To: design team
Subject: kick-off, fixed-wing survey drone

Surveyors, utilities and land agencies want to map large sites from fields that have no runway. We will offer them an electric fixed-wing survey drone and plan to build 100 a year.

What it must do:
- Span 3.0 m, take-off mass 7 kg, 22.2 V supply, 1,100 W peak motor power.
- Fly for 60 minutes at 18 m/s. Never-exceed speed is 30 m/s; the wing must stand 4 g.
- Carry the customers' mapping camera, looking straight down: 400 g, body 100 x 74 x 43 mm, lens 37 mm long and 60 mm across at its root, 1/4-20 tripod thread, 12 V, 5 W.
- Carry a 30 g video camera whose view reaches from the horizon to straight down and to either side.
- Start from the crews' elastic launch line. It ends in a steel ring, 40 mm across, of 5 mm wire, and pulls with up to 300 N.
- Land on rough ground without a clear approach, touching down at no more than 4 m/s, also after the motor or the flight battery has failed.
- Travel in an estate car: no piece longer than 1.6 m.
- Let the crew change the battery and the mapping camera in the field.
- Work from -10 to 40 °C in full sun, in dry and dusty weather.

Cost: aim for 9,000 euros in parts and labour without the mapping camera, and at most 40,000 euros for tooling in the first year.

We are a small aircraft workshop with composites, woodworking, plastics, sheet metal, machining and electronics assembly. Suppliers cover printing, moulding, casting, forging, extrusions and surface treatment.

**Design reasoning**

### What the flights ask for

My first weigh-up comes to about 8.0 kg, above the 7 kg asked, so I size everything for 8 kg (78.5 N).

The wing has 0.49 m² of area. With a top lift coefficient of 1.2 it stalls at √(2 × 78.5 / (1.225 × 0.49 × 1.2)) = 14.8 m/s, which leaves a fair but not generous margin at 18 m/s. At 30 m/s the dynamic pressure is 551 Pa. This sets the loads on tail and servos.

### Coming down without a runway

A belly landing near stall brings 0.5 × 8 × 14.8² = 876 J into the ground and needs a clear approach. A parachute avoids both. One of 2.7 m with a drag coefficient of 2.2 gives √(2 × 78.5 / (1.225 × 2.2 × 5.73)) = 3.2 m/s and leaves 41 J.

It packs into 144 x 116 x 80 mm and sits under a dome on the centre wing. The dome swings open 90° about a hinge on its right side. Its torsion spring gives about 0.48 N m when shut, which loads the latch with 480 / 109 = 4.4 N. The latch servo draws the bolt with 0.3 N m / 17 mm = 18 N. Suction on the dome in flight adds to the latch load and has to be measured.

The bridle goes round a 16 x 4 mm aluminium bar under the rear wing bolts, which stand 40 mm apart. If the canopy snatches with 10 g, the bar sees 785 × 40 / 4 / 42.7 = 184 MPa, under the 276 MPa yield of 6061-T6.

A small three-cell pack keeps autopilot, latch and motor brake alive if the flight battery dies.

### Where the propeller goes

A tractor propeller would take the video camera's place in the nose. A pusher straight behind the pod would strike a single boom. I put the motor at the end of a nacelle on the wing's saddle, behind the dome, and run the boom low. The 340 mm propeller then clears the boom by about 20 mm. Its three blades fold aft once the motor is braked, out of the parachute's way.

The price is a high thrust line: power pushes the nose down, and the autopilot must trim for it. Whether the elevator can do so at full power near the stall is still to be calculated.

At 22.2 V, 1,100 W is 50 A, so a 60 A controller suits. At 0.021 N m per ampere that is 1.0 N m. At 8,000 rpm the 230 mm pitch moves 31 m/s, well above cruise speed. Air enters by a scoop, passes the controller's fins, rises through the pylon and leaves through the motor, which stands on 6 mm spacers.

### A wing that fits the car

A one-piece wing is 3 m long and fails the 1.6 m limit. Two halves of 1.5 m would fit, but would put the joint under the parachute and between the wing bolts. Three panels keep the centre whole; each outer panel is 1,350 mm long.

One unbroken carbon tube, 16 x 12 mm, crosses both joints. At the joint the outboard lift is 34 N per g at 610 mm: 21,000 / 275 = 76 MPa per g, or 305 MPa at 4 g. Where the joiner ends, only the 18 x 16 mm sleeve bridges a 7 mm gap, and it sees about the same. Whether these tubes take it can't be judged without their maker's strength figures. Two aluminium tongues per side stop the panel from twisting, and an M4 screw through each locks it.

### Skins at a hundred aircraft a year

Each aircraft has ten large skins. Injection tools for them would pass the tooling budget several times over. Glass and carbon laminate would be lighter and stiffer, but means 1,000 lay-ups a year, each holding a mould while it cures. Vacuum-formed ABS needs only simple tools and short cycles, so the cost aim decides for it. The skins are 0.7 and 0.8 mm thick, the fuselage shells 1.5 mm.

ABS grows: 1,270 mm × 8.5e-5 = 0.11 mm per kelvin on an outer panel. Carbon hardly does. So each spar is bonded at the root rib only, and the other ribs and the tip slide on it. The spar's end has 5 mm of room for the skins to shrink and 7 mm of engagement for them to grow. Stringers, webs and the outer nose laps are ABS too, and move with the skins. The fuselage shell is held fast to its carbon boom tube, so its stress in heat and cold needs a sum of its own.

Shaped fittings are sintered nylon, which needs no tools. Flat frames, trays and plain ribs are laser-cut birch plywood, 2 or 3 mm thick.

### Tail and control forces

The tailplane stands on top of the fin, clear of grass and stones. At 30 m/s it can lift about 551 × 0.11 × 0.8 = 48 N. The 20 x 18 mm carbon tube in the boom then sees 48 × 712 / 270 = 127 MPa at the boom frame, without help from the shell.

For the servos I assume full dynamic pressure over the whole surface, acting at half its chord:
- aileron or elevator, 600 x 41 mm: 551 × 0.0246 × 0.0205 = 0.28 N m
- rudder, 187 x 73 mm: 551 × 0.01365 × 0.0365 = 0.27 N m

Arms and horns are equally long, so one servo type with 0.3 N m continuous and 0.8 N m peak should serve all. That leaves under a tenth in steady torque, so the hinge loads must be measured in flight.

### Looking down and sideways

The video camera sits in a smoked polycarbonate ball in the nose. The ball rolls ±90°, and the camera tilts from 20° up to 90° down. Direct-drive motors avoid gear play. The tilt motor hangs 25 mm off the roll axis: 0.028 × 9.81 × 0.025 = 0.007 N m, against 0.05 N m from the roll motor. Leads go through both hollow shafts, and two pins stop the roll before it winds them up.

The mapping camera hangs on four rubber dampers above a clear port in the belly. It is screwed to its bracket on the bench, and both slide out through a side hatch.

### Hook and legs

The hook is 3 mm stainless plate on two M3 screws, 18 mm apart and 35 mm above the ring. The lever loads each with 300 × 35 / 18 = 583 N; with its direct 150 N that makes 602 N, or 602 / (2 × 5) = 60 MPa in double shear. The hook's bearing edge falls 30° to its tip, so the ring drops off before the line hangs plumb.

Both legs are one bow of spring steel, 39 x 3 mm. Beside its screw holes, where 33.5 mm of width is left, it reaches 1,200 MPa when each foot is pushed up with 1,200 × 50.3 / 142 = 425 N. Each foot has then risen about 43 mm, and both legs have taken 2 × 425 × 0.043 / 2 = 18 J. The aircraft lands nose down, which pries the bow off its seat. I estimate up to 4.3 kN in each M5 screw on ground that grips, or 4,300 / 14.2 = 303 MPa. The screws therefore go right through the nylon mount into steel tee nuts. But they grip the bow through the cover's nylon posts, at 4,300 / 119 = 36 MPa. That is too near nylon's 48 MPa for hot sun, so steel sleeves must replace the posts.

### Leads and plugs

No lead runs outside, except the motor's three where they cross the gap at its foot. Tail leads go through the boom tube, and the wing joints have plugs that mate as the panels slide on. The mapping camera's lead carries 12 V and alone has a five-pin plug, so it can't go into a 5 V socket. The gimbal's lead to the autopilot needs only three pins, but with a three-pin plug like the control receiver's and a little slack it would reach and fit the receiver's socket. So it alone is to get a seven-pin plug, which is too wide for that socket and for the mapping camera's. An arming key stands through the camera hatch; pulling it cuts the motor's power.

### Building and servicing it

Frames, trays, boom tube, fin and saddle form a skeleton. The seam strips are bonded into the left shell first. The skeleton, the nose frame and the leg mount follow, and the right shell closes over them. Then come the camera ball, legs, motor, centre wing and dome. Wing panels and tailplane are closed on their own and screwed on. The battery hatch has four M3 screws and the camera hatch three.

### Check against the brief

- Span: met, 3,000 mm.
- Mass: missed, about 8.0 kg estimated. Sheet skins, nylon and the steel bow cost the extra kilogram. Laminate skins and a glass-fibre bow would win back much of it, but at the price of those 1,000 lay-ups and their moulds. So we ask the buyer: may it take off at 8 kg, for which everything is sized?
- Supply and power: met, 22.2 V and 1,100 W peak.
- Endurance: to be tested. 80% of 355 Wh is 284 Wh. At a glide ratio of 10 and 60% drive efficiency, cruise takes 235 W plus 20 W for electronics, which gives 67 minutes, without the climb or the battery's loss at -10 °C.
- 4 g and 30 m/s: to be tested by a proof load and in flight.
- Mapping camera: carried, but straight down is missed by a few degrees. Cruise needs a lift coefficient of 78.5 / (198 × 0.49) = 0.81, so the aircraft flies nose-up, and the camera with it. The saddle must hold the wing nose-up by the cruise angle, to be worked out and checked in flight, so that the fuselage and both cameras fly level; dome, nacelle and tailplane then have to be fitted to it anew.
- Video view: horizon and both sides met, with 20° up and 90° of roll each way. Straight down is missed by the same few degrees in cruise, for the tilt ends square to the fuselage. There the ball's collar begins 6 mm behind the lens's axis and may cut the picture's rear edge, and the guard hoop beside the lens may cut one side at any tilt; both to be tested, and trimmed back if they do.
- Launch ring and 300 N: screws at 60 MPa, the nylon cheeks beside them at 602 / (2 × 3 × 5.35) = 19 MPa; their hold in heat and the release to be tested.
- Touchdown: 3.2 m/s calculated. The bow takes only 18 J of the 41 J before it reaches 1,200 MPa. Where the rest goes must be worked out, and the bow made springier if it stays in the legs. Dome opening, the canopy's snatch and the landing then need drop tests.
- Flight battery or motor failure: provided for by the backup pack; to be tested.
- Longest piece: met, the fuselage at 1,387 mm.
- Field changes: met, through two hatches: 169 x 147 mm for the battery's 112 x 71 mm, and 92 mm for the 82 mm of the camera with its bracket and screw.
- -10 to 40 °C, sun and dust: to be tested. The hinge gaps are unsealed, and need wipers if dust stiffens them.
- Cost: not costed; parts, labour and tooling must be before release. Formed skins, printed fittings, laser-cut plywood and stock carbon tube serve it.

Another weak spot: the gimbal has no brake, so the camera hangs free without power; it needs a catch if it knocks on landing.

Still missing from the model below:
- The wing's new angle on the saddle. It holds up the release.
- Lighter skins and bow, if the buyer refuses 8 kg. The release waits for that answer.
- Steel sleeves for the leg screws, and the gimbal lead's seven-pin plug.

design.py (build123d, millimetres) builds the pieces and their assembly, and ends with product, the parts list, where each made piece names the folder of its shop programs. Part 1 of 4:

FILE: design.py
"""Fixed-wing survey drone: pod and boom, high wing, T-tail, pusher propeller, rolling nose camera and parachute dome."""

import functools
import math

from build123d import *


# Sizes are in the aircraft's own frame: x to the left wing tip, y aft of the wing's leading edge, z above its chord plane.
NOSE_UP = 7  # it rests on both feet and the tail bumper
BOND = 0.15  # epoxy line
SLIP = 2 * BOND  # play of a bonded seat in a printed piece
REAM_STOCK = 0.05  # the bores of hinges and of the tilt pin are drawn as printed, and reamed so much larger
SEAM = 0.09  # each half shell stops this far from its parting plane
PLY, RIB_PLY = 3, 2
TAB_W = 20

# ---- Fuselage. Rows: y, half width, keel, widest line, crown
HULL = [
    (-310, 48, -237, -189, -141),
    (-275, 63, -250, -186, -117),
    (-235, 77, -260, -182, -88),
    (-170, 90, -273, -180, -48),
    (-90, 93, -281, -182, -18),
    (-10, 89, -285, -188, -8),
    (70, 79, -282, -196, -38),
    (140, 61, -267, -201, -95),
    (190, 43, -249, -202, -135),
    (240, 29, -236, -203, -166),
    (310, 26, -233, -204, -176),
    (450, 24, -231, -205, -179),
    (760, 21, -230, -206, -182),
    (900, 20, -230, -206, -182),
]
PYLON_NOSE, PYLON_RAKE, PYLON_TAIL, PYLON_HALF = -8, 0.9, 236, 42  # leading edge at the wing and its run per mm, trailing edge, half thickness
PYLON_FOOT, PYLON_BLEND = -190, 40
# Loft sections: number, y on the boom's axis, lean. They fan out round the pylon's trailing edge.
HULL_CUTS = [(0, -330, 0), (4, -262, 0), (8, -184, 0), (12, -106, 0), (16, -45, 4), (20, 5, 13), (24, 48, 22), (28, 88, 29), (32, 120, 33), (36, 158, 36), (40, 195, 37), (44, 222, 34), (48, 272, 18), (52, 390, 0), (56, 540, 0), (60, 690, 0), (63, 802, 0)]
BOOM_Z = -205
HULL_FRONT, HULL_REAR, HULL_TOP = -272, 725, -9.5
HULL_WALL = 1.5
SEAT, LINER = HULL_WALL + BOND, 3.2  # depths of the outer and inner face of what is bonded into the shell
FRONT_FRAME, MAIN_FRAME, REAR_FRAME, BOOM_FRAME, BOOM_RING = -203, -8, 108, 203, 483  # aft faces
BATTERY_TRAY, RADIO_TRAY, CAMERA_TRAY, ANTENNA_SHELF = -236, -147, -165, -88  # top faces
TRAY_TABS, CAMERA_TABS, SHELF_TABS = 27, 44, 13
BEARER_X, BEARER_LOW, BEARER_TAB = 34, -255, (-251, -243)  # two beams under the battery tray
BOOM_TUBE = (20, 18, 100, 830)  # outside, bore, from, to
# Hatches on the right flank: y, y, z, z, corner, and their screws
HATCHES = {
    "Battery": ((-196, -18, -256, -100, 16), [(-186, -124), (-28, -124), (-140, -248), (-44, -248)]),
    "Camera": ((-2, 99, -256, -100, 16), [(48, -110), (6, -242), (89, -242)]),
}
HATCH_LEDGE = 4.5
BELLY = (-95, 85, -300, -270, 6)  # notch for the belly pan
BELLY_LAP, BELLY_WALL = 7, 2
LENS_GATE = (13, 77, BELLY[3], -240, 1)  # the camera hatch runs on down to the belly pan, for the lens
LEG_NOTCH = (-263, -213, -280, -231, 6)
ARMING_Y, ARMING_Z, ARMING_X = 37, -159.5, -74
HOOK_T, HOOK_CHEEK, HOOK_BOLTS = 3, 7, [(-79, -258), (-61, -258)]
# The hook's bearing edge falls 30 degrees to its tip, so the ring drops off before the line hangs plumb.
HOOK = [(-86, -252), (-86, -282), (-58, -310), (-39, -313), (-37, -308), (-63, -293), (-54, -283), (-54, -252)]
# Air scoop. Rows: y, half width, height of its crown
SCOOP = [(-63, 11, -5), (-56, 16, 0), (-44, 19, 3), (-28, 19, 5), (-14, 16, 5), (-4, 11, 3)]
AIR_HOLE = (-8, 8, -34, -14, 5)
AIR_SLOT, AIR_PITCH, AIR_LIP = 8, 9.5, -48  # width and pitch of the scoop's slots, and where they end

# ---- Legs: one bow of spring steel. Each half is a flat, a slope and a foot, measured to the corners of the upper face.
LEG_Y, LEG_Z, LEG_W, LEG_T, LEG_BEND = -238, -234, 39, 3, 15
LEG_FLAT, LEG_SLOPE, LEG_FOOT = 38, 187, 29
LEG_ANGLES, LEG_CORNER = (50, 75), 2
LEG_BOLT_X, LEG_SCREW_SEAT = 20, LEG_Z - 9
# The aircraft lands nose down, which pries the bow off its seat: its screws go right through the mount, into tee nuts.
LEG_MOUNT_TOP, LEG_BEAM_W, LEG_POCKET_X = LEG_Z + 20, 12, 54
LEG_WASHER = (5.3, 15, 1)  # ISO 7093
TEE_NUT_FLANGE, TEE_NUT_BARREL, TEE_NUT_H, TEE_NUT_T, TEE_NUT_PRONG, TEE_NUT_PRONG_W = 17, 6.5, 8, 1.2, 5, 3.5  # M5
LEG_PIVOT, LEG_FLEX, LEG_SAG = 24, (8, 12), 2.5  # it bears as far out as this; room for its flat and slope to turn up, and for its middle to sink

# ---- Wing
CENTRE_HALF, TIP_START = 150, 1420
ROOT_CHORD, TIP_CHORD = 200, 125
WING_FOIL = (0.13, 0.03)  # thickness and camber
EDGE = 0.9  # half thickness of a trailing edge
SKIN, SHORT_SKIN = 0.7, 0.8
WEB = 1.2  # stringers and webs are ABS too, and grow with the skins
NOSE_LAP, LAP_T = 10, 0.8  # depth and wall of the strip that laps a leading edge's seam
LAP_BLUNT = 2.2  # a formed one is blunt, and leaves room for the seam's bead of epoxy
RIB_NOSE = 4  # end ribs and spigots stop so far behind the leading edge
WING_TIP = [(1420, 0, 125, 1), (1440, 4, 121, 0.97), (1460, 17, 108, 0.92), (1478, 39, 86, 0.85), (1492, 70, 55, 0.8), (1500, 100, 25, 0.8)]  # x, nose, chord, fullness
SPIGOT = 12
PANEL_LAP = (CENTRE_HALF + 4, TIP_START - SPIGOT - 1)
SPAR_Y, SPAR_Z = 40, 4.1
# A spar is bonded in its root rib only. The other ribs and the tip slide on it, for a panel's skins grow 0.11 a kelvin and carbon doesn't.
CENTRE_SLEEVE, PANEL_SLEEVE, INNER_SPAR, OUTER_SPAR = (18, 16, -149, 149), (18, 16, 150.5, 462), (16, 12, 305, 800), (12, 10, 720, 1415)  # outside, bore, from, to
JOINER = (16, 12, -298, 298)  # one tube, unbroken where the wing bends most; ground to slide in the sleeves
WING_RIBS = {"A": (300, 18), "B": (450, 18), "C": (600, 16), "D": (1200, 12)}  # x, spar
RIB_HOLES = (78, 118)
# Stringers, half-lapped into the ribs, which they space and clock: y, from, to
STRINGERS = {"Front": (58, 154, 836), "Middle": (98, 210, 742), "Rear": (138, 154, 742), "Outer": (56, 920, 1356)}
CENTRE_STRINGERS = {"Centre front": (58, -146, 146), "Centre rear": (92, -137, 137)}
STRINGER_PITCH = 24  # of their holes
WING_BOLTS, BOLT_X, BOLT_RIB, BOLT_BOSS, BOLT_LOW, BOLT_HIGH = (22, 122), 20, 4, 12, -10, 18.5
TONGUES, TONGUE_W, TONGUE_T, TONGUE_Z, TONGUE_X = (20, 147), 12, 4, 2.4, (128, 173)
LOCK_X, LOCK_SEATS, LOCK_BOSS = 165, (13.2, 12.6), 10
TONGUE_FLARE = 1  # lead-in of a panel's slots

# ---- Plugs, one at each bolted joint and each servo
PLUG_Y, PLUG_Z, PLUG_W, PLUG_H, PLUG_L = 82, 6, 17, 8, 11  # at the panel joints
PLUG_FLOAT, PLUG_LEDGE = 0.4, 1.5  # those that mate blind stand on a ledge in silicone adhesive, with so much play, and find each other by their chamfers
SADDLE_PLUG, SADDLE_PLUG_Z = (35.7, 9, 11), -7  # width, height, length of each half; where they meet
SERVO_PLUG = (9, 5, 9)
BAY_PLUG, LATCH_PLUG, TAIL_PLUG_Z = (-47, 26.6, -1), (15.35, 68, 22), -12  # where the halves meet
CABLE_HOLE = 12

# ---- Ailerons and elevator: two flaps, dowelled together, on a rod
AILERON_X, AILERON_Z, AILERON_DROOP = 1050, 3.1, 4.3
FLAP_HALF, FLAP_CHORD, FLAP_NOSE, FLAP_WALL = 300, 41, 5.9, 0.8
HINGE_D, HINGE_BORE, HINGE_RIB, END_PLAY = 4, 4.1, 3, 0.5
ROD_HALF, TIP_BEARING = 304.5, 6.5  # the rod's ends stay in their bearings as the skins grow and shrink
COVE, COVE_WEB = 4, 8  # skin's edge and web's aft face, ahead of the hinge
DOWEL_D, DOWEL_L, DOWEL_Y = 3, 20, 22  # the pin by which the horn flap drives the other
FLAP_L = FLAP_HALF - HINGE_RIB / 2 - 2 * END_PLAY
FLAP_MID = FLAP_HALF / 2 + HINGE_RIB / 4

# ---- Servo and linkage, from the servo's shaft in the plane of its arm
SERVO = (-40.5, -5, -7, 23, 5)  # x, x, y, y, half thickness
SERVO_LUGS = [(-44, 8), (-24, 26.5)]
SERVO_BAY, BAY_LEDGE, COVER_SCREWS = (-50, 12, -10, 32, 3), 2.5, [(-45, -4.5), (6.5, 24)]
ARM, ARM_T, BALL_L = 17, 2.5, 4.5
LINK, RUDDER_LINK, SOCKET_L = 55, 72, 15

# ---- Tail
TAIL_AT, TAIL_TILT = (0, 852, 39), 3  # the root's leading edge; the trailing edge stands higher
TAIL_CHORD, TAIL_SWEEP, TAIL_FOIL = 190, 48, (0.12, 0)
TAIL_TIP = [(300, 48, 142, 1), (314, 52, 137, 0.95), (327, 64, 121, 0.85), (337, 85, 93, 0.75), (343, 118, 48, 0.7)]
TAIL_SPAR_Y, TAIL_SPAR = 73, (8, 6, -298, 298)
TAIL_BOLTS, TAIL_BOSS, TAIL_LOW, TAIL_HIGH = (45, 114), 10, -13, 9
FIN_EDGE = 1007
FIN_WALL, CONE_WALL, FIN_CEILING = 0.9, 1.3, 26  # the cone is thicker, for it is gripped and landed on
FIN = [(-198, 735, 31), (-187, 750, 29), (-176, 761, 28), (-160, 772, 27), (-120, 796, 25), (-60, 830, 21), (0, 865, 18), (44, 890, 17)]  # z, nose, thickness
CONE = [(765, 21, -230, -182), (830, 20.5, -231, -182), (900, 20, -233, -182), (950, 19, -237, -182), (990, 17, -238, -183), (1016, 12, -232, -188), (1029, 5, -219, -200)]  # y, half width, keel, crown
BUMPER_Y, BUMPER_R, BUMPER_W = 968, 16, 10
FIN_SPAR_Y, FIN_SPAR = 911, (8, 6, -188, 17)
RUDDER_Y, RUDDER_LOW, RUDDER_HIGH, RUDDER_NOSE, RUDDER_HORN = 934, -178, 9, 8.2, -132
RUDDER_PIN = (-190, 24)
PIN_WELL = (6.5, 3)  # across and deep; it keeps the epoxy of the pin's foot from the rudder

# ---- Propeller and motor
THRUST_Z, FIREWALL_Y, FIREWALL_T, NACELLE_W = 14, 253, 3, 46
FIREWALL_BOLT, MOTOR_CIRCLE, NACELLE_BORE = 18.5, 25, 39
VENT_R, VENT, VENT_HOLE = 15.5, (15, 7), 14  # in the firewall
LEAD_SLOT, MOTOR_WINDOW = (16, 7.6), (13, 5)  # for the phase leads
MOTOR_GAP = 6  # the motor stands on spacers, and the cooling air leaves round and through its foot
DUCT = (-11, 11, 186, 222, 5)
MOTOR_D, MOTOR_L, SHAFT_D = 42, 46, 6
DRIVER_T, HUB_T, HUB_D, PROP_R, PROP_PITCH = 7, 14, 30, 170, 230
SHAFT_END = MOTOR_L + 2 * DRIVER_T + HUB_T + 9
WASHER = [(3.05, 0), (11.5, 0), (12, 0.5), (12, 3), (8, DRIVER_T), (3.05, DRIVER_T)]  # radius and height
BLADE = [(31, 7.6, 6), (36, 16, 5.6), (47, 25, 5), (75, 28, 3.8), (110, 25, 2.8), (145, 19, 2), (163, 14, 1.5), (PROP_R, 8, 1.2)]  # radius, chord, thickness
BLADE_PIN, BLADE_EYE, BLADE_ROOT, BLADE_FOLD = (22, 0, 8.5), 5, 8, 90  # each blade folds aft about a pin in the hub
SADDLE_LOW, SADDLE_FRONT = -28, -40

# ---- Parachute dome
DOME_Y, DOME_LENGTH, DOME_HALF, DOME_TOP, DOME_SHOULDER, DOME_FULL, DOME_WALL = 127, 256, 100, 97, 12, 2.15, 1.2
DOME_HINGE, KNUCKLE, KNUCKLE_Y, DOME_STOP = (-106, 26), 8, (11.5, 24), 10  # x and z of the hinge, its knuckles, the reach of its stop
DOME_RIB = [(0, -20), (15, -20), (15, -4), (27, 33), (43, 53), (64, 66), (0, 66)]  # from the hinge; it runs out in the wall
DOME_RING_Z, DOME_RING_T, DOME_RING_DEPTH = 43, 2, 6.5  # the ring rib's underside, its thickness and its depth from the outer face
PIN_D, PIN_BORE, PIN_L = 3, 3.2, 70
SPRING_WIRE, SPRING_R, SPRING_TURNS, SPRING_PITCH, SPRING_LEG = 1.6, 4, 10.5, 1.7, 24
SPRING_FREE = 110  # its legs spread so far when it is let go
FLOOR, WING_BOLT_SEAT = 1.4, 22
FLOOR_WINDOWS = [(42, 80, 72, 182, 14), (-28, 28, 144, 188, 10), (-76, -42, 158, 182, 10), (-72, -42, 102, 152, 10), (-28, 28, 86, 110, 10), (26, 62, 45, 67, 10), (-98, -82, 123, 150, 3)]  # x, x, y, y, corner
BRIDLE_Z, BRIDLE_W, BRIDLE_T = 20, 16, 4  # the bar under the rear wing bolts
LATCH_Y, LATCH_Z, LATCH_SWING = 50, 25.5, 14  # the servo's shaft, the pin's lowest height, half the arm's swing
LATCH_X, LATCH_T, LATCH_LOW, LATCH_TIP, LATCH_PLAY = 2, 2, 21, 1, 0.25
KEEPER_PROFILE = [(2.5, -7), (4.1, -7), (4.5, -6.6), (4.5, 1), (6, 1), (6, 2), (5.3, 2.7), (2.5, 2.7)]  # radius and height
GUIDE_NOSE, GUIDE_LEAD = 7.5, 2  # the bolt's guide starts just behind the keeper, which bears on it in flight
CHUTE, CHUTE_Y, CHUTE_Z = (144, 116, 80, 10), 142, 27  # packed size and corner, middle, underside

# ---- Nose turret, from the ball's centre
BALL_AT, BALL_R, BALL_WALL, BALL_SKIRT, BALL_DRAFT = (0, -308, -189), 48.5, 1.2, 14, 4
TURRET_ROLL = 37
HOOP_X, HOOP_W, COLLAR_R, COLLAR_Y = 12, 5, 52.5, (6, 26)
COWL_FRONT, COWL_BORE, COWL_SCREW_Y = 14.5, 53.2, 31.5
COWL_HOLLOW = 24  # from here aft
YOKE_Y, YOKE_R, RING_SCREW_Y = (24, 26.5), 50, 21
ROLL_BEARING, ROLL_BEARING_Y = (17, 26, 5), 31  # 6803
HUB_PROFILE = [(3, 0), (8.09, 0), (8.49, 0.4), (8.49, 5), (9.7, 5), (9.7, 9.1), (9.3, 9.5), (3, 9.5)]  # radius, and depth from the motor's face
TILT_BEARING, TILT_BEARING_X, TILT_PIN_BORE = (3, 7, 3), 21, 3.05  # 683
ROLL_MOTOR, TILT_MOTOR = (35, 13, 24), (28, 8, 15)  # diameter, rotor's length, whole length
MOTOR_FACE, MOTOR_FOOT = 12, 18  # bolt circles, M2
CRADLE_HALF, CAMERA_HALF, CAMERA_BACK = 18, 15, 12
BRACKET_X = 26
ROLL_STOP_D, ROLL_STOP_R, ROLL_STOP_ANGLE = 6, 40, 109  # pins that keep the ball from winding up its leads
PITOT_Z, PITOT_Y = -129, (-342, -266)  # it takes the total pressure only, which the nose doesn't change
STATIC_AT, STATIC_D = (-255, -184), 3  # a flush port in each flank, where the pressure hardly changes with incidence
NIPPLE_D, NIPPLE_L = 2.4, 8  # for hose 4 x 2

# ---- Equipment
BATTERY, BATTERY_Y, STRAPS, STRAP_W, STRAP_T = (108, 112, 71), -131, (-160, -102), 20, 1.2
BATTERY_STOP, BATTERY_PLAY = (84, 10), 2
BOARD_T, BOARD_LIFT, STUD = 1.6, 8, 6
STANDOFF_THREAD, DAMPER_THREAD = 5.5, 3  # depth of their tapped holes
POWER_BOARD, POWER_Y = (88, 116), -76
PILOT_BOARD, PILOT_Y = (64, 84), 50
BOARD_INSET = 4
# The middle of each socket on its board
POWER_SOCKETS = {"battery": (-26, 4), "motor": (-22, 38), "autopilot": (2, 53), "servos": (24, 52), "backup": (0, -52), "video": (24, -53), "gimbal": (-24, -53)}
XT90_PITCH, XT90_REACH, XT90_CUP = 10.9, 20, 6  # its poles; from its middle to its mouth; a lead goes so far into its solder cup
PILOT_SOCKETS = {"power": (0, -36), "servos": (0, 22), "receiver": (-26, 22), "compass": (26, 22), "airspeed": (18.5, -32), "telemetry": (-7, -26), "satellite": (6, -26), "gimbal": (26, -16), "camera": (-26, -16)}
SERVO_HEADERS, HEADER_Y = {"motor": -18, "latch": -10.8, "rudder": -3.6, "elevator": 3.6, "right aileron": 10.8, "left aileron": 18}, 35
MAPPER, MAPPER_Y, MAPPER_TOP, MAPPER_DAMPERS = (100, 74, 43), 45, -186, [(x, y) for x in (-40, 40) for y in (19, 66)]
MAPPER_SCREW_X = 30
MAPPER_THREADS = [(6.35, 0), (3, MAPPER_SCREW_X), (3, -MAPPER_SCREW_X)]  # the tripod socket, 5.5 deep to ISO 1222, and two M3
MAPPER_SOCKET_Z, BRACKET_T, BRACKET_W, BRACKET_FRONT, BRACKET_LOW = -207, 2, 76, 20, -215
SHOE_TOP, BRACKET_TOP = CAMERA_TRAY - PLY - BOARD_LIFT, -182
BRACKET_TONGUE = (56, 64)  # its end and its rear edge
BRACKET_TAB, SHOE_SCREWS = (-50, 28, 57, -170), [(35, -174), (50, -174)]  # the tab's inner face, edges and top; y and z
PORT_D, PORT_T, PORT_Z = 54, 2, -274
# Units on foam tape: width, length, height; the middle of the face that is stuck on, and the way that they stand
UNITS = {
    "Telemetry radio": ((30, 54, 13), (-40, -166, RADIO_TRAY), (0, 0, 1)),
    "Video transmitter": ((30, 50, 14), (40, -168, RADIO_TRAY), (0, 0, 1)),
    "Backup battery": ((30, 56, 16), (0, -168, RADIO_TRAY), (0, 0, 1)),
    "Control receiver": ((18, 34, 9), (0, REAR_FRAME - PLY, -108), (0, -1, 0)),
    "Airspeed sensor": ((18, 26, 10), (0, FRONT_FRAME, -112), (0, 1, 0)),
    "Satellite receiver": ((44, 44, 12), (0, -172, ANTENNA_SHELF), (0, 0, 1)),
    "Gimbal controller": ((36, 36, 8), (0, FRONT_FRAME - PLY, -128), (0, -1, 0)),
}
COMPASS = (16, 7, 14)  # on a rib of the left wing, 600 from the motor's leads and 40 from the aileron's
# The speed controller hangs on the main frame, its fins under the air hole: size, thickness under the fins, middle, its two ties
CONTROLLER, CONTROLLER_BODY, CONTROLLER_Z, CONTROLLER_TIES = (36, 62, 18), 9, -63, (-44, -82)
TIE_W, TIE_T = 3.6, 1.1
ARMING_PLUG, ARMING_LOOP = (21, 11, 20, 14), (32, 26, 3)  # XT90: width, height, socket's and key's length; the finger loop and its rim
# Strips that lap the shells' seam from frame to frame: y, y, z, z
SEAM_W, SEAM_T = 16, 1
SEAM_GROOVE = (6, 0.2)  # for the bead of epoxy under the seam
SEAM_STRIPS = {
    "A": (LEG_NOTCH[0] - 2, FRONT_FRAME - PLY, BOOM_Z, 0),
    "B": (FRONT_FRAME, SADDLE_FRONT, BOOM_Z, 0),
    "C": (BOOM_FRAME, BOOM_RING - PLY, BOOM_Z, SADDLE_LOW),
    "D": (BOOM_RING, HULL_REAR - 20, BOOM_Z, 0),
    "E": (FRONT_FRAME, BELLY[0] - BELLY_LAP, -300, BOOM_Z),
    "F": (REAR_FRAME, BOOM_FRAME - PLY, -300, BOOM_Z),
    "G": (BOOM_FRAME, BOOM_RING - PLY, -300, BOOM_Z),
    "H": (BOOM_RING, HULL_REAR - 20, -300, BOOM_Z),
}


# ======== Plain features
X, Y, Z = Vector(1, 0, 0), Vector(0, 1, 0), Vector(0, 0, 1)
SIDES = (1, -1)  # left, right


def sin(degrees):
    return math.sin(math.radians(degrees))


def cos(degrees):
    return math.cos(math.radians(degrees))


def box(x0, x1, y0, y1, z0, z1):
    return Solid.make_box(abs(x1 - x0), abs(y1 - y0), abs(z1 - z0), Plane((min(x0, x1), min(y0, y1), min(z0, z1))))


def rod(d, start, way, length):
    return Solid.make_cylinder(d / 2, length, Plane(start, z_dir=way))


def facing(spot, way):
    """The place of a screw whose head bears at spot and looks that way."""
    return Plane(spot, z_dir=way).location


def window(plane, a0, a1, b0, b1, corner, grow=0.0):
    """A rounded rectangle in a plane."""
    face = Face.make_rect(abs(a1 - a0) + 2 * grow, abs(b1 - b0) + 2 * grow)
    return plane * Pos((a0 + a1) / 2, (b0 + b1) / 2) * face.fillet_2d(corner + grow, face.vertices())


def disc(d, a, b):
    return Pos(a, b) * Face(Wire.make_circle(d / 2))


def prism(face, way, start, end):
    return Solid.extrude(face.translate(way * start), way * (end - start))


def join(*solids):
    for solid in solids:
        add(solid, clean=False)


def take(*solids):
    add(list(solids), mode=Mode.SUBTRACT, clean=False)


def keep(solid):
    add(solid, mode=Mode.INTERSECT, clean=False)


def bore(d, start, way, depth):
    take(rod(d, start, way, depth))


def lead_in(d, mouth, way, size=0.4):
    take(Solid.make_cone(d / 2 + size, d / 2 - size, 2 * size, Plane(mouth, z_dir=way)))


def cut_face(solid, plane):
    """The section of a solid, laid in the XY plane."""
    return plane.to_local_coords((solid & Face.make_rect(900, 900, plane)).faces()[0])


def circle_of(across, count=4, first=45):
    return [(across / 2 * cos(first + 360 * k / count), across / 2 * sin(first + 360 * k / count)) for k in range(count)]


def corners(size, inset=BOARD_INSET):
    return [(a * (size[0] / 2 - inset), b * (size[1] / 2 - inset)) for a in SIDES for b in SIDES]


# ======== The skin
def along(rows, s):
    """The row at station s, on smooth curves through the given rows."""
    k = max(0, min(len(rows) - 2, sum(r[0] <= s for r in rows) - 1))
    before, a, b, after = rows[max(k - 1, 0)], rows[k], rows[k + 1], rows[min(k + 2, len(rows) - 1)]
    h = b[0] - a[0]
    t = (s - a[0]) / h

    def slope(p, q, r, i):
        if p is q or q is r:
            return (r[i] - p[i]) / (r[0] - p[0])
        return ((q[i] - p[i]) / (q[0] - p[0]) * (r[0] - q[0]) + (r[i] - q[i]) / (r[0] - q[0]) * (q[0] - p[0])) / (r[0] - p[0])

    return [(1 + 2 * t) * (1 - t) ** 2 * a[i] + t * t * (3 - 2 * t) * b[i] + h * t * (1 - t) * ((1 - t) * slope(before, a, b, i) - t * slope(a, b, after, i)) for i in range(1, len(a))]


def girth(y, z):
    """The square of the fuselage's half width: an egg-shaped pod and boom, blended into the pylon. Negative outside the side view."""
    half, keel, widest, crown = along(HULL, y)
    pod = half**2 * (1 - ((z - widest) / ((crown if z > widest else keel) - widest)) ** 2)
    nose = PYLON_NOSE + PYLON_RAKE * z
    u = min((y - nose) / (PYLON_TAIL - nose), 1.3)
    pylon = PYLON_HALF**2 * u * (1 - u) * (1 - 0.7 * min(u, 1)) / 0.174 - max(PYLON_FOOT - z, 0) ** 2 - 2 * max(z, 0) ** 2
    blend = max(1 - abs(pod - pylon) / PYLON_BLEND**2, 0)
    return max(pod, pylon) + blend**3 * PYLON_BLEND**2 / 6


def on_hull(y, z, side=1):
    """The point of the fuselage's flank at y and z, and the way that it looks."""
    x = side * math.sqrt(max(girth(y, z), 0))
    return Vector(x, y, z), Vector(x, (girth(y - 0.1, z) - girth(y + 0.1, z)) / 0.4, (girth(y, z - 0.1) - girth(y, z + 0.1)) / 0.4).normalized()


@functools.cache
def hull_section(y, lean, count=28):
    """Points and normals from keel to crown on the left half of a section."""
    spot = lambda s: (y + s * sin(lean), BOOM_Z + s * cos(lean))
    ends = []
    for step in (-4, 4):
        s = 0
        for _ in range(24):
            while girth(*spot(s + step)) > 0:
                s += step
            step /= 2
        ends.append(s + 4 * step)
    return [on_hull(*spot(ends[0] + (ends[1] - ends[0]) * (1 - cos(180 * k / count)) / 2)) for k in range(count + 1)]


def both_sides(left):
    """A closed outline from its left half."""
    steps = list(range(len(left)))
    return Wire([Edge.make_spline(left, parameters=steps), Edge.make_spline([Vector(-p.X, p.Y, p.Z) for p in left[::-1]], parameters=steps)])


@functools.cache
def hull(depth=0.0):
    """Pod, pylon and boom as one solid, depth under the outer face."""
    wires, last = [], HULL_CUTS[-1][0]
    for k in range(last + 1):
        y, lean = along(HULL_CUTS, k)
        left = [point - normal * depth for point, normal in hull_section(y, lean)]
        wires.append(both_sides([Vector(p.X, y, p.Z) for p in left] if k in (0, last) else left))
    return Solid.make_loft(wires)


def foil_heights(y, chord, shape):
    """Top and bottom of a four-digit aerofoil, y behind its nose."""
    u, (thick, camber) = y / chord, shape
    half = 5 * thick * chord * (0.2969 * u**0.5 - 0.126 * u - 0.3516 * u**2 + 0.2843 * u**3 - 0.1036 * u**4) + EDGE * u
    middle = camber * chord * ((0.8 * u - u * u) / 0.16 if u < 0.4 else (0.2 + 0.8 * u - u * u) / 0.36)
    return middle + half, middle - half


def foil(x, nose, chord, shape, depth=0.0, upto=1.0, count=20):
    """The aerofoil at station x, depth under the outer face, as far back as that share of the chord."""
    sides = []
    for side, out in enumerate(SIDES):
        points = [Vector(x, nose + depth, 0)]
        for k in range(1, count + 1):
            y = (chord * upto - depth) * (1 - cos(144 * k / count)) / (1 - cos(144))
            z = foil_heights(y, chord, shape)[side]
            rise = (z - foil_heights(y - 0.01, chord, shape)[side]) / 0.01
            shift = out * depth / math.hypot(1, rise)
            points.append(Vector(x, nose + y + rise * shift * (k < count), z - shift))
        sides.append(points)
    return Wire([Edge.make_spline(sides[1][:0:-1] + sides[0], parameters=list(range(2 * count + 1))), Edge.make_line(sides[0][-1], sides[1][-1])])


def chord_at(x):
    return ROOT_CHORD + (TIP_CHORD - ROOT_CHORD) * (x - CENTRE_HALF) / (TIP_START - CENTRE_HALF)


@functools.cache
def panel(depth=0.0, upto=1.0, past=20):
    """The left outer wing panel, run on past both ends."""
    return Solid.make_loft([foil(x, 0, chord_at(x), WING_FOIL, depth, upto) for x in (CENTRE_HALF - past, TIP_START + past)], True)


@functools.cache
def centre_panel(depth=0.0, upto=1.0, past=20):
    return prism(Face(foil(0, 0, ROOT_CHORD, WING_FOIL, depth, upto)), X, -CENTRE_HALF - past, CENTRE_HALF + past)


@functools.cache
def tailplane(depth=0.0, upto=1.0, past=20):
    """The tailplane about its root's leading edge, run on past both ends."""
    noses = [(x, TAIL_SWEEP * abs(x) / FLAP_HALF) for x in (-FLAP_HALF - past, 0, FLAP_HALF + past)]
    return Solid.make_loft([foil(x, nose, TAIL_CHORD - nose, TAIL_FOIL, depth, upto) for x, nose in noses], True)


def tip(rows, shape, start, end, depth=0.0, upto=1.0, count=10):
    """A raked tip from start to end; its hollow begins further behind the swept nose."""
    stations = [start + (end - start) * sin(70 * k / count) / sin(70) for k in range(count + 1)]
    return Solid.make_loft([foil(x, nose + depth, chord - depth, (shape[0] * full, shape[1]), depth, upto) for x in stations for nose, chord, full in [along(rows, x)]])


@functools.cache
def fin(depth=0.0, upto=1.0, count=18):
    heights = [FIN[0][0] + (FIN[-1][0] - FIN[0][0]) * (k / count) ** 1.3 for k in range(count + 1)]
    rows = [(z, *along(FIN, z)) for z in heights]
    return Solid.make_loft([Rot(0, -90, 0) * foil(z, nose, FIN_EDGE - nose, (thick / (FIN_EDGE - nose), 0), depth, upto) for z, nose, thick in rows])


def oval(y, half, low, high, count=16):
    return both_sides([Vector(half * sin(180 * k / count) * (k < count), y, (low + high) / 2 - (high - low) / 2 * cos(180 * k / count)) for k in range(count + 1)])


@functools.cache
def tail_cone(depth=0.0, start=HULL_REAR + BOND, count=20):
    half, keel, _, crown = along(HULL, HULL_REAR)
    rows, end = [(HULL_REAR, half, keel, crown), *CONE], CONE[-1][0] - 11 * depth
    stations = [start + (end - start) * sin(80 * k / count) / sin(80) for k in range(count + 1)]
    return Solid.make_loft([oval(y, w - depth, low + depth, high - depth) for y in stations for w, low, high in [along(rows, y)]])


@functools.cache
def dome(depth=0.0):
    """A full half ellipsoid on a short upright skirt."""
    high = DOME_TOP - DOME_SHOULDER - depth
    rings = [(1, -5 - depth), (1, 3)] + [(cos(a) ** (2 / DOME_FULL), DOME_SHOULDER + high * sin(a) ** (2 / DOME_FULL)) for a in (*range(0, 80, 10), 78, 84, 88)]
    return Solid.make_loft([Wire([Edge.make_ellipse((DOME_LENGTH / 2 - depth) * k, (DOME_HALF - depth) * k, Plane((0, DOME_Y, z), Y, Z))]) for k, z in rings])


@functools.cache
def deck(lift):
    """All that lies under the top of the centre wing, raised by lift and run on level before and behind it."""
    top = [Vector(0, y, foil_heights(y, ROOT_CHORD, WING_FOIL)[0] + lift) for y in (2, 4, 7, 11, 16, 23, 32, 45, 60, 80, 100, 125, 150, 175, ROOT_CHORD)]
    rest = Wire.make_polygon([top[-1], (0, 280, top[-1].Z), (0, 280, -20), (0, -20, -20), (0, -20, top[0].Z), top[0]], close=False)
    return prism(Face(Wire([Edge.make_spline(top), *rest.edges()])), X, -140, 140)


@functools.cache
def ball(depth=0.0):
    """The nose ball about its centre: a sphere that runs on as a cone, for draft."""
    r, end = BALL_R - depth, BALL_SKIRT + 3 + depth
    edge = Vector(r * cos(BALL_DRAFT), -r * sin(BALL_DRAFT), 0)
    rest = Wire.make_polygon([edge, (edge.X + (end - edge.Y) * sin(BALL_DRAFT) / cos(BALL_DRAFT), end, 0), (0, end, 0), (0, -r, 0)], close=False)
    return Solid.revolve(Face(Wire([Edge.make_three_point_arc((0, -r, 0), (r * cos(45), -r * sin(45), 0), edge), *rest.edges()])), 360, Axis.Y)


# ======== Frames of the limbs, in the aircraft's frame
TAPER = math.degrees(math.atan((ROOT_CHORD - TIP_CHORD) / (TIP_START - CENTRE_HALF)))
TAIL = Pos(TAIL_AT) * Rot(TAIL_TILT, 0, 0)
ELEVATOR = Pos(0, TAIL_CHORD - FLAP_CHORD, 0)  # in the tailplane's frame
RUDDER = Plane((0, RUDDER_Y, RUDDER_HORN), -Z, X).location
NOSE = Pos(BALL_AT)
TURRET = NOSE * Rot(0, -TURRET_ROLL, 0)
FIREWALL = Plane((0, FIREWALL_Y, THRUST_Z), -Z, Y).location
MOTOR = FIREWALL * Pos(0, 0, FIREWALL_T + MOTOR_GAP)
LATCH = Pos(0, LATCH_Y, LATCH_Z + ARM)
KEEPER = facing((LATCH_X + LATCH_T / 2, 0, LATCH_LOW + 2), -Y)


def hinge_line(side):
    """The middle of an aileron's hinge, square to it."""
    return Pos(side * AILERON_X, chord_at(AILERON_X) - FLAP_CHORD, 0) * Rot(0, 0, -side * TAPER)


def aileron(side):
    """An aileron's frame: x along its hinge, y aft, z toward the horn, which points down."""
    return hinge_line(side) * Pos(0, 0, AILERON_Z) * Rot(-AILERON_DROOP, 0, 0) * Rot(0, 180, 0)


def servo_place(horn, link, lean):
    """The servo's shaft, one pushrod ahead of the horn's eye."""
    return horn * Pos(0, 0, ARM) * Rot(-lean, 0, 0) * Pos(0, -link, -ARM)


# horn, servo, the side on which the servo's case lies, and the pushrod's length
LINKAGES = [
    (horn, servo_place(horn, link, lean), hand, link)
    for horn, hand, link, lean in (
        (aileron(1) * Pos(FLAP_MID, 0, 0), -1, LINK, 3),
        (aileron(-1) * Pos(-FLAP_MID, 0, 0), 1, LINK, 3),
        (TAIL * ELEVATOR * Pos(FLAP_MID, 0, 0), 1, LINK, 0),
        (RUDDER, 1, RUDDER_LINK, 2),
    )
]


def leg_corners(drop=0.0):
    """x and z of the corners of the left leg's upper face, or of a face that far under it."""
    points, x, z = [], 0, LEG_Z
    angles = (0, *LEG_ANGLES)
    for k, length in enumerate((0, LEG_FLAT, LEG_SLOPE, LEG_FOOT)):
        before, after = angles[max(k - 1, 0)], angles[min(k, 2)]
        x, z = x + length * cos(before), z - length * sin(before)
        reach = drop / cos((after - before) / 2)
        points.append((x - reach * sin((before + after) / 2), z - reach * cos((before + after) / 2)))
    return points


# The floor touches the rounded rear corner of each foot, and the bumper.
FOOT_Y, FOOT_Z = LEG_Y + LEG_W / 2 - LEG_CORNER, leg_corners(LEG_T)[-1][1] + LEG_CORNER * sin(LEG_ANGLES[1])
STANCE = FOOT_Y * sin(NOSE_UP) - FOOT_Z * cos(NOSE_UP) + LEG_CORNER * math.hypot(sin(NOSE_UP), sin(LEG_ANGLES[1]) * cos(NOSE_UP))
BUMPER_Z = (BUMPER_R + BUMPER_Y * sin(NOSE_UP) - STANCE) / cos(NOSE_UP)
POSE = Pos(0, 0, STANCE) * Rot(-NOSE_UP, 0, 0)


# ======== Fuselage
def shell_cuts(side):
    """What is routed out of a half shell: name and outline."""
    cuts = [("leg notch", window(Plane.YZ, *LEG_NOTCH)), ("belly notch", window(Plane.YZ, *BELLY))]
    hatches = [("lens gate", window(Plane.YZ, *LENS_GATE[:2], BELLY[2], LENS_GATE[3], BELLY[4]))] + [(f"{bay} hatch", window(Plane.YZ, *opening)) for bay, (opening, _) in HATCHES.items()]
    return cuts + hatches * (side < 0)


def static_port(side):
    return facing(*on_hull(*STATIC_AT, side))


def shell_half(side):
    with BuildPart() as shell:
        join(hull())
        keep(box(side * SEAM, side * 100, HULL_FRONT, HULL_REAR, -300, HULL_TOP))
        take(hull(HULL_WALL))
        take(*[prism(face, X, -100, 100) for _, face in shell_cuts(side)])
        take(static_port(side) * rod(STATIC_D + SLIP, (0, 0, 1), -Z, 4))
    return shell.part


def make_left_shell():
    return shell_half(1)


def make_right_shell():
    return shell_half(-1)


def make_seam_strip(letter):
    """Half of it is bonded into the left shell; the right shell closes over the other half."""
    y0, y1, z0, z1 = SEAM_STRIPS[letter]
    with BuildPart() as strip:
        join(hull(SEAT) & box(-SEAM_W / 2, SEAM_W / 2, y0 + END_PLAY, y1 - END_PLAY, z0, z1 - END_PLAY))
        take(hull(SEAT + SEAM_T))
        take(box(-SEAM_GROOVE[0] / 2, SEAM_GROOVE[0] / 2, y0, y1, z0, z1) - hull(SEAT + SEAM_GROOVE[1]))
    return strip.part


def frame_place(y):
    return Plane.XZ.offset(-y).location


def frame(y, low=-300, high=0, openings=(), holes=(), tabs=(), bearers=False):
    """A plywood frame that fits the shell at both its faces. openings: x, x, z, z, corner; holes: d, x, z; tabs: x, top of the tray."""
    aft, front = (cut_face(hull(SEAT), Plane.XZ.offset(-at)) for at in (y, y - PLY))
    with BuildPart() as part:
        extrude(aft, PLY, dir=Z)
        keep(prism(front, Z, -1, PLY + 1))
        keep(box(-100, 100, low, high, -1, PLY + 1))
        with BuildSketch():
            for opening in openings:
                add(window(Plane.XY, *opening))
            for d, x, z in holes:
                add(disc(d, x, z))
            for x, top in tabs:
                with Locations((x, top - PLY / 2), (-x, top - PLY / 2)):
                    Rectangle(TAB_W + 0.2, PLY + 0.2)
            if bearers:
                with Locations(*[(side * BEARER_X, sum(BEARER_TAB) / 2) for side in SIDES]):
                    Rectangle(PLY + 0.2, BEARER_TAB[1] - BEARER_TAB[0] + 0.2)
        extrude(amount=PLY, mode=Mode.SUBTRACT)
    return part.part


def make_front_frame():
    tabs = [(TRAY_TABS, BATTERY_TRAY), (TRAY_TABS, RADIO_TRAY), (SHELF_TABS, ANTENNA_SHELF)]
    return frame(FRONT_FRAME, openings=[(-58, 58, -226, -159, 18)], holes=[(24, 38, -127), (24, -38, -127), (12, 0, -252)], tabs=tabs, bearers=True)


def make_main_frame():
    edge = CONTROLLER[0] / 2
    ties = [(side * (edge - 0.3), side * (edge + 2), z - TIE_W / 2 - 0.7, z + TIE_W / 2 + 0.7, 0.5) for side in SIDES for z in CONTROLLER_TIES]
    tabs = [(TRAY_TABS, BATTERY_TRAY), (TRAY_TABS, RADIO_TRAY), (CAMERA_TABS, CAMERA_TRAY)]
    return frame(MAIN_FRAME, BELLY[3] + BELLY_LAP + BOND, SADDLE_LOW, [(-66, 66, -228, -175, 16), (-60, 60, -141, -96, 16), *ties], [(22, side * 37, -74) for side in SIDES], tabs, True)


def make_rear_frame():
    openings = [(side * 18, side * 48, -234, -178, 12) for side in SIDES] + [(-32, 32, -157, -131, 10), (-22, 22, -86, -36, 10)]
    return frame(REAR_FRAME, high=SADDLE_LOW, openings=openings, holes=[(BOOM_TUBE[0] + 0.1, 0, BOOM_Z), (24, 0, -246)], tabs=[(CAMERA_TABS, CAMERA_TRAY)])


def make_boom_frame():
    return frame(BOOM_FRAME, high=-150, holes=[(BOOM_TUBE[0] + 0.1, 0, BOOM_Z), (18, 0, -174)])


def make_boom_ring():
    return frame(BOOM_RING, holes=[(BOOM_TUBE[0] + 0.1, 0, BOOM_Z)])


def tray(half, front, rear, tab_x, ends, openings=(), holes=(), ears=()):
    """A plywood tray whose tabs pass through the frames at its ends."""
    with BuildPart() as part:
        with BuildSketch():
            add(window(Plane.XY, -half, half, front, rear, 2))
            for ear in ears:
                add(window(Plane.XY, *ear))
            with Locations(*[(side * tab_x, y) for side in SIDES for y in ends]):
                Rectangle(TAB_W, 2 * PLY)
            for opening in openings:
                add(window(Plane.XY, *opening), mode=Mode.SUBTRACT)
            for x, y in holes:
                add(disc(3.4, x, y), mode=Mode.SUBTRACT)
        extrude(amount=PLY)
    return part.part


def make_battery_tray():
    ends, edge = (FRONT_FRAME, MAIN_FRAME - PLY), BATTERY[0] / 2
    notches = [(side * (edge - 0.4), side * (edge + 6), y - STRAP_W / 2 - 1.5, y + STRAP_W / 2 + 1.5, 1) for side in SIDES for y in STRAPS]
    return tray(edge + 1.5, *ends, TRAY_TABS, ends, notches + [(-28, 28, BATTERY_Y - 46, BATTERY_Y + 46, 12), (-28, 28, -58, -22, 12)])


def make_tray_bearer():
    """Flat, in y and z; it takes the battery's weight to both frames, and is notched for the straps."""
    front, rear, top = FRONT_FRAME, MAIN_FRAME - PLY, BATTERY_TRAY - PLY
    with BuildPart() as bearer:
        with BuildSketch():
            add(window(Plane.XY, front, rear, BEARER_LOW, top, 1))
            add(window(Plane.XY, front - PLY, rear + PLY, *BEARER_TAB, 0.5))
            with Locations(*[(y, top) for y in STRAPS]):
                RectangleRounded(STRAP_W + 4, 4, 1, mode=Mode.SUBTRACT)
        extrude(amount=PLY)
    return bearer.part


def make_battery_stop():
    """The battery slides straight in from its hatch between two of these ledges."""
    with BuildPart() as ledge:
        with BuildSketch():
            RectangleRounded(*BATTERY_STOP, 2)
        extrude(amount=PLY)
    return ledge.part


def make_radio_tray():
    ends = (FRONT_FRAME, MAIN_FRAME - PLY)
    return tray(57, *ends, TRAY_TABS, ends, [(-33, 33, POWER_Y - 50, POWER_Y + 50, 12)], [(x, POWER_Y + y) for x, y in corners(POWER_BOARD)])


def make_camera_tray():
    ends = (MAIN_FRAME, REAR_FRAME - PLY)
    openings = [(-20, 20, 6, 72, 8), (-16, 16, 84, REAR_FRAME + 10, 6)]
    holes = MAPPER_DAMPERS + [(x, PILOT_Y + y) for x, y in corners(PILOT_BOARD)]
    return tray(57, *ends, CAMERA_TABS, ends, openings, holes, [(ARMING_X + 1, -50, ARMING_Y - 13, ARMING_Y + 13, 3)])


def make_antenna_shelf():
    return tray(25, FRONT_FRAME, -148, SHELF_TABS, [FRONT_FRAME])


def nacelle_outline(y, width, corner):
    return window(Plane.XZ.offset(-y), -width / 2, width / 2, THRUST_Z - width / 2, THRUST_Z + width / 2, corner).outer_wire()


def make_wing_saddle():
    """Plugs the top of the pylon, carries the wing on four inserts and runs aft into the motor's nacelle."""
    bosses = [rod(BOLT_BOSS + 3, (x, y, BOLT_LOW - 14), Z, 30) for x, y in wing_bolts()]
    ribs = [box(-60, 60, y - PLY, y, SADDLE_LOW - 2, 0) for y in (MAIN_FRAME, WING_BOLTS[0] + PLY / 2, REAR_FRAME)] + [box(side * (BOLT_X - 1), side * (BOLT_X + 1), *WING_BOLTS, SADDLE_LOW + 8, 0) for side in SIDES]
    wide, deep, long = SADDLE_PLUG
    pocket = lambda grow, deeper: box(-wide / 2 - grow, wide / 2 + grow, PLUG_Y - deep / 2 - grow, PLUG_Y + deep / 2 + grow, SADDLE_PLUG_Z - long - deeper, 2)
    collars = [pocket(2, PLUG_LEDGE), prism(window(Plane.XY, *AIR_HOLE, 1.2), Z, SADDLE_LOW - 2, 0)]
    with BuildPart() as saddle:
        join(hull(SEAT) & box(-60, 60, SADDLE_FRONT, 250, SADDLE_LOW, HULL_TOP + 0.1))
        join(hull() & box(-60, 60, AIR_HOLE[2], 250, HULL_TOP + 0.1, -0.5))
        take((hull(LINER) & box(-60, 60, SADDLE_FRONT - 1, ROOT_CHORD - 4, SADDLE_LOW - 1, -5)).cut(centre_panel(-2), *bosses, *ribs, *collars))
        join(Solid.make_loft([nacelle_outline(ROOT_CHORD + 1, NACELLE_W - 2, 19), nacelle_outline(FIREWALL_Y, NACELLE_W, 5)], True))
        take(centre_panel(-BOND))
        take(prism(window(Plane.XY, *AIR_HOLE), Z, SADDLE_LOW, 5))
        take(pocket(PLUG_FLOAT, BOND), pocket(-PLUG_LEDGE, 2))
        # the phase leads and the cooling air go up this duct and aft to the firewall
        take(prism(window(Plane.XY, *DUCT), Z, SADDLE_LOW, -3), prism(window(Plane.XY, *DUCT[:2], ROOT_CHORD + 4, *DUCT[3:]), Z, -4, THRUST_Z))
        bore(NACELLE_BORE, (0, FIREWALL_Y, THRUST_Z), -Y, FIREWALL_Y - ROOT_CHORD - 3.5)
        # a sleeve lines the firewall's slot for the phase leads
        slot = lambda long, high: window(Plane.XZ.offset(-FIREWALL_Y), -long / 2, long / 2, THRUST_Z - VENT_R - high / 2, THRUST_Z - VENT_R + high / 2, high / 2 - 0.1)
        join(prism(slot(LEAD_SLOT[0] - 0.5, LEAD_SLOT[1] - 0.5), Y, -5, FIREWALL_T - 0.3), box(-3, 3, FIREWALL_Y - 5, FIREWALL_Y - 0.3, THRUST_Z - NACELLE_BORE / 2 - 1, THRUST_Z - VENT_R))
        take(prism(slot(*MOTOR_WINDOW), Y, -6, FIREWALL_T))
        for x, y in wing_bolts():
            bore(BOLT_BOSS + 0.4, (x, y, BOLT_LOW), Z, 12)
            bore(6, (x, y, BOLT_LOW), -Z, 15)
        for x, z in firewall_bolts():
            bore(4, (x, FIREWALL_Y, THRUST_Z + z), -Y, 8)
    return saddle.part


def wing_bolts():
    return [(side * BOLT_X, y) for side in SIDES for y in WING_BOLTS]


def firewall_bolts():
    return [(a * FIREWALL_BOLT, b * FIREWALL_BOLT) for a in SIDES for b in SIDES]


def make_firewall():
    with BuildPart() as plate:
        with BuildSketch():
            RectangleRounded(NACELLE_W, NACELLE_W, 5)
            Circle(VENT_HOLE / 2, mode=Mode.SUBTRACT)
            with Locations(*firewall_bolts(), *circle_of(MOTOR_CIRCLE)):
                Circle(1.7, mode=Mode.SUBTRACT)
            with PolarLocations(VENT_R, 4):
                SlotOverall(*VENT, rotation=90, mode=Mode.SUBTRACT)
            with Locations((VENT_R, 0)):
                SlotOverall(*LEAD_SLOT, rotation=90, mode=Mode.SUBTRACT)
        extrude(amount=FIREWALL_T)
    return plate.part


def make_propeller_washer():
    """Turned; it presses the hub on the motor's knurled driver."""
    with BuildPart() as washer:
        with BuildSketch(Plane.XZ):
            Polygon(*WASHER, align=None)
        revolve()
    return washer.part


def make_air_scoop():
    """A black blister over the pylon's air hole, with three slots in its face."""
    body = lambda wall, rows: Solid.make_loft([oval(y, half - wall, -36 - crown + wall, crown - wall) for y, half, crown in rows])
    with BuildPart() as scoop:
        join(body(0, SCOOP))
        take(body(1.5, [(SCOOP[0][0] + 3, *along(SCOOP, SCOOP[0][0] + 3)), *SCOOP[1:-1]]))
        take(hull(-BOND) & box(-40, 40, -80, 10, -60, 30))
        take(*[box(x - AIR_SLOT / 2, x + AIR_SLOT / 2, SCOOP[0][0] - 1, AIR_LIP, -16, 5) for x in (-AIR_PITCH, 0, AIR_PITCH)])
    return scoop.part

def make_belly_pan():
    """Closes the belly notch; carries the mapping camera's port and the launch hook, whose keel takes a knock to the main frame, clear of the battery."""
    y0, y1, _, top, _ = BELLY
    with BuildPart() as pan:
        join(hull() & prism(window(Plane.YZ, *BELLY, -BOND), X, -100, 100))
        join(hull(SEAT) & box(-80, 80, y0 - BELLY_LAP, y1 + BELLY_LAP, -300, top + BELLY_LAP))
        ribs = [rod(PORT_D + 4, (0, MAPPER_Y, -300), Z, 302 + PORT_Z), box(-80, 80, MAIN_FRAME - PLY, MAIN_FRAME, -300, 0), box(-2, 2, y0 - 12, MAIN_FRAME - 1, -300, 0)]
        take((hull(LINER) & box(-80, 80, y0 - 10, y1 + 10, -300, top + 10)).cut(*ribs))
        take((hull(BELLY_WALL) & box(-80, 80, y0 + 3, y1 - 3, -300, top - 2)).cut(*ribs, box(-HOOK_CHEEK - 1, HOOK_CHEEK + 1, y0, HOOK[-1][0] + 4, -300, 0)))
        join(box(-HOOK_CHEEK, HOOK_CHEEK, HOOK[0][0] - 3, HOOK[-1][0] + 3, HOOK[1][1] + 2.5, HOOK[0][1]))
        take(box(-80, 0, *LENS_GATE[:2], top + 2, top + 10))
        bore(PORT_D + 2 * SLIP, (0, MAPPER_Y, PORT_Z), Z, 5)
        bore(PORT_D - 5, (0, MAPPER_Y, PORT_Z), -Z, 20)
        take(box(-HOOK_T / 2 - BOND, HOOK_T / 2 + BOND, HOOK[0][0] - 0.3, HOOK[-1][0] + 0.3, -300, HOOK[0][1] + 0.3))
        for y, z in HOOK_BOLTS:
            bore(3.3, (-8, y, z), X, 16)
    return pan.part


def make_camera_port():
    with BuildPart() as pane:
        with BuildSketch():
            Circle(PORT_D / 2)
        extrude(amount=PORT_T)
    return pane.part


def make_launch_hook():
    with BuildPart() as hook:
        with BuildSketch() as outline:
            Polygon(*HOOK, align=None)
            fillet(outline.vertices(), 1.5)
            with Locations(*HOOK_BOLTS):
                Circle(1.65, mode=Mode.SUBTRACT)
        extrude(amount=HOOK_T)
    return hook.part


def hatch_screws(*bays):
    return [facing(*on_hull(y, z, -1)) for bay in bays for y, z in HATCHES[bay][1]]


def hatch_zone(bay, grow):
    outline = window(Plane.YZ, *HATCHES[bay][0], grow)
    if bay == "Camera" and grow < 0:
        y0, y1, low, high, corner = LENS_GATE
        inset = min(-grow, 2)
        outline = (outline + window(Plane.YZ, y0 + inset, y1 - inset, low + inset, high, corner)).face()
    return prism(outline, X, -100, -20)


def make_hatch(bay):
    """The arming key stands through the camera hatch."""
    with BuildPart() as hatch:
        join(hull() & hatch_zone(bay, -0.5))
        take(hull(SEAT - 0.05))
        with Locations(*hatch_screws(bay)):
            bore(3.4, (0, 0, 1), -Z, 4)
        if bay == "Camera":
            take(prism(window(Plane.YZ, ARMING_Y - 14, ARMING_Y + 14, ARMING_Z - 8.5, ARMING_Z + 8.5, 6), X, -100, 0))
    return hatch.part


def make_hatch_frame(bay):
    """A ledge bonded behind a hatch's opening, with lugs for inserts."""
    with BuildPart() as ledge:
        join(hull(SEAT) & hatch_zone(bay, HATCH_LEDGE))
        take(hull(LINER), hatch_zone(bay, -HATCH_LEDGE))
        with Locations(*hatch_screws(bay)):
            join(rod(14, (0, 0, -SEAT - 0.6), -Z, 2), rod(9, (0, 0, -SEAT - 0.1), -Z, 7))
            bore(4, (0, 0, 0), -Z, 10)
    return ledge.part


def both_legs(left):
    """Corners from foot to foot, from those of the left half."""
    return [*left[::-1], *[(-x, z) for x, z in left]]


def leg_channel(left, radius, half):
    """The room under a bow with these corners on its left."""
    with BuildSketch(Plane.XZ.offset(-LEG_Y)) as outline:
        Polygon(*both_legs(left), align=None)
        fillet(outline.vertices().group_by(Axis.Y)[-1], radius)
    return prism(outline.sketch.face(), Y, -half, half)


def sprung_leg():
    """The corners of the left leg's upper face when it is sprung right up."""
    rise, slope, flat = LEG_FLEX[0], LEG_ANGLES[0] - LEG_FLEX[1], LEG_FLAT + 2 - LEG_PIVOT
    x, z = LEG_PIVOT + flat * cos(rise), LEG_Z + flat * sin(rise)
    return [(LEG_PIVOT, LEG_Z), (x, z), (x + LEG_SLOPE * cos(slope), z - LEG_SLOPE * sin(slope))]


def leg_screws():
    return [(side * LEG_BOLT_X, LEG_Y) for side in SIDES]


def leg_nuts():
    return [Pos(x, y, LEG_MOUNT_TOP) * Rot(0, 0, 45) for x, y in leg_screws()]


def make_leg_mount():
    """Fills the leg notch and swells into a collar round each leg, with room for it to spring. A beam from cheek to cheek carries each tee nut."""
    y0, y1, _, top, _ = LEG_NOTCH
    collar, cheek = box(9, 22, y0 + 0.5 - LEG_Y, y1 - 0.5 - LEG_Y, -8, 10), LEG_W / 2 + 4
    collar = Pos(LEG_FLAT, 0, LEG_Z) * Rot(0, LEG_ANGLES[0], 0) * collar.fillet(3, collar.edges())
    with BuildPart() as mount:
        join(hull() & prism(window(Plane.YZ, *LEG_NOTCH, -BOND), X, -100, 100))
        join(hull(SEAT) & box(-80, 80, y0 - 2, y1 + 6, -300, top + 7))
        join(Pos(0, LEG_Y) * collar, Pos(0, LEG_Y) * Rot(0, 0, 180) * collar)
        take(leg_channel(sprung_leg(), LEG_BEND + LEG_T, LEG_W / 2 + 0.2))
        take(*[hull(LINER) & box(-80, 80, LEG_Y + side * cheek, LEG_Y + side * 40, -300, top + 10) for side in SIDES])
        inner, outer = LEG_BOLT_X - LEG_BEAM_W / 2, LEG_BOLT_X + LEG_BEAM_W / 2
        with BuildSketch(Plane.XZ.offset(-LEG_Y)) as hump:
            Polygon(*both_legs([(outer, LEG_MOUNT_TOP), (LEG_POCKET_X, top + 6)]), align=None)
        join(prism(hump.sketch.face(), Y, -cheek, cheek))
        for x0, x1, floor in ((-inner, inner, 0), (outer, LEG_POCKET_X, 1), (-outer, -LEG_POCKET_X, 1)):
            take(prism(window(Plane.XY, x0, x1, LEG_Y - LEG_W / 2, LEG_Y + LEG_W / 2, 4), Z, top + floor, LEG_MOUNT_TOP))
        join(*[rod(TEE_NUT_FLANGE + 3, (x, y, top), Z, LEG_MOUNT_TOP - top) for x, y in leg_screws()])
        prong = box(TEE_NUT_FLANGE / 2 - TEE_NUT_PRONG_W - BOND, TEE_NUT_FLANGE / 2, -TEE_NUT_T - BOND, BOND, -TEE_NUT_PRONG - SLIP, 0)
        with Locations(*leg_nuts()):
            bore(5.5, (0, 0, 0), -Z, LEG_MOUNT_TOP - LEG_Z)
            bore(TEE_NUT_BARREL + SLIP, (0, 0, 0), -Z, TEE_NUT_H)
            with PolarLocations(0, 4):
                take(prong)
    return mount.part


def make_leg_cover():
    """A hollow fairing; only its two posts touch the bow."""
    with BuildPart() as cover:
        join(leg_channel(leg_corners(LEG_T + LEG_SAG)[1:3], LEG_BEND - LEG_SAG, LEG_W / 2))
        take(hull(SEAT) & box(-80, 80, LEG_Y - LEG_W / 2 + 1.5, LEG_Y + LEG_W / 2 - 1.5, -300, LEG_Z))
        for x, y in leg_screws():
            join(rod(13.5, (x, y, LEG_Z - LEG_T), -Z, 40), rod(LEG_WASHER[1] + 3.5, (x, y, LEG_Z - LEG_T - LEG_SAG), -Z, 40))
        keep(hull())
        for x, y in leg_screws():
            bore(5.5, (x, y, LEG_Z), -Z, 30)
            bore(LEG_WASHER[1] + 2 * SLIP, (x, y, LEG_SCREW_SEAT + LEG_WASHER[2]), -Z, 30)
    return cover.part


def make_leg():
    """Both legs in one bow, about the middle of its width."""
    with BuildPart() as leg:
        with BuildSketch(Plane.XZ):
            with BuildLine():
                upper, lower = both_legs(leg_corners()[1:]), both_legs(leg_corners(LEG_T)[1:])
                FilletPolyline(*upper, radius=LEG_BEND + LEG_T)
                FilletPolyline(*lower, radius=LEG_BEND)
                Line(upper[0], lower[0])
                Line(upper[-1], lower[-1])
            make_face()
        extrude(amount=LEG_W / 2, both=True)
        fillet([e for e in leg.edges() if abs(e.length - LEG_T) < 0.01 and e.center().Z < upper[-1][1] + 1], LEG_CORNER)
        for side in SIDES:
            bore(5.5, (side * LEG_BOLT_X, 0, LEG_Z), -Z, LEG_T)
    return leg.part


def shoe_screws(out=0.0):
    return [facing((BRACKET_TAB[0] - out, y, z), -X) for y, z in SHOE_SCREWS]


def make_camera_shoe():
    """Hangs on four dampers. The bracket's tongue wedges into its far end, and two screws that face the hatch draw it home."""
    (end, rear), (face, y0, y1, top), under = BRACKET_TONGUE, BRACKET_TAB, BRACKET_TOP - BRACKET_T
    (x_right, front), (x_left, back), mouth = MAPPER_DAMPERS[0], MAPPER_DAMPERS[-1], MAPPER[0] / 2 + 1
    slot = lambda x, play: Wire.make_polygon([(x, y, z) for y, z in ((BRACKET_FRONT - 0.2 - play, under - play), (rear + 0.2 + play, under - play), (rear + 0.2 + play, BRACKET_TOP), (BRACKET_FRONT - 0.2 - play, BRACKET_TOP))])
    with BuildPart() as shoe:
        join(prism(window(Plane.XY, x_right - 6, x_left + 6, front - 6, back + 6, 6), Z, BRACKET_TOP, SHOE_TOP))
        take(prism(window(Plane.XY, x_right + 5, x_left - 5, front - 2, back + 2, 6), Z, BRACKET_TOP, SHOE_TOP))
        join(box(x_left + 4, end + 3, BRACKET_FRONT - 3, rear + 3, BRACKET_TOP, BRACKET_TOP + 3.5), box(mouth, end + 3, BRACKET_FRONT - 3, rear + 3, under - 3, BRACKET_TOP + 1))
        take(Solid.make_loft([slot(mouth, 1), slot(end - 2, 0), slot(end + 0.5, 0)], True))
        join(box(face, face + 8, y0, y1, BRACKET_TOP + BRACKET_T + 0.2, top))
        for x, y in MAPPER_DAMPERS:
            bore(3.4, (x, y, SHOE_TOP), -Z, 6)
            bore(6.6, (x, y, SHOE_TOP - BOARD_T), -Z, 6)
        with Locations(*shoe_screws()):
            bore(4, (0, 0, 0), -Z, 7)
    return shoe.part
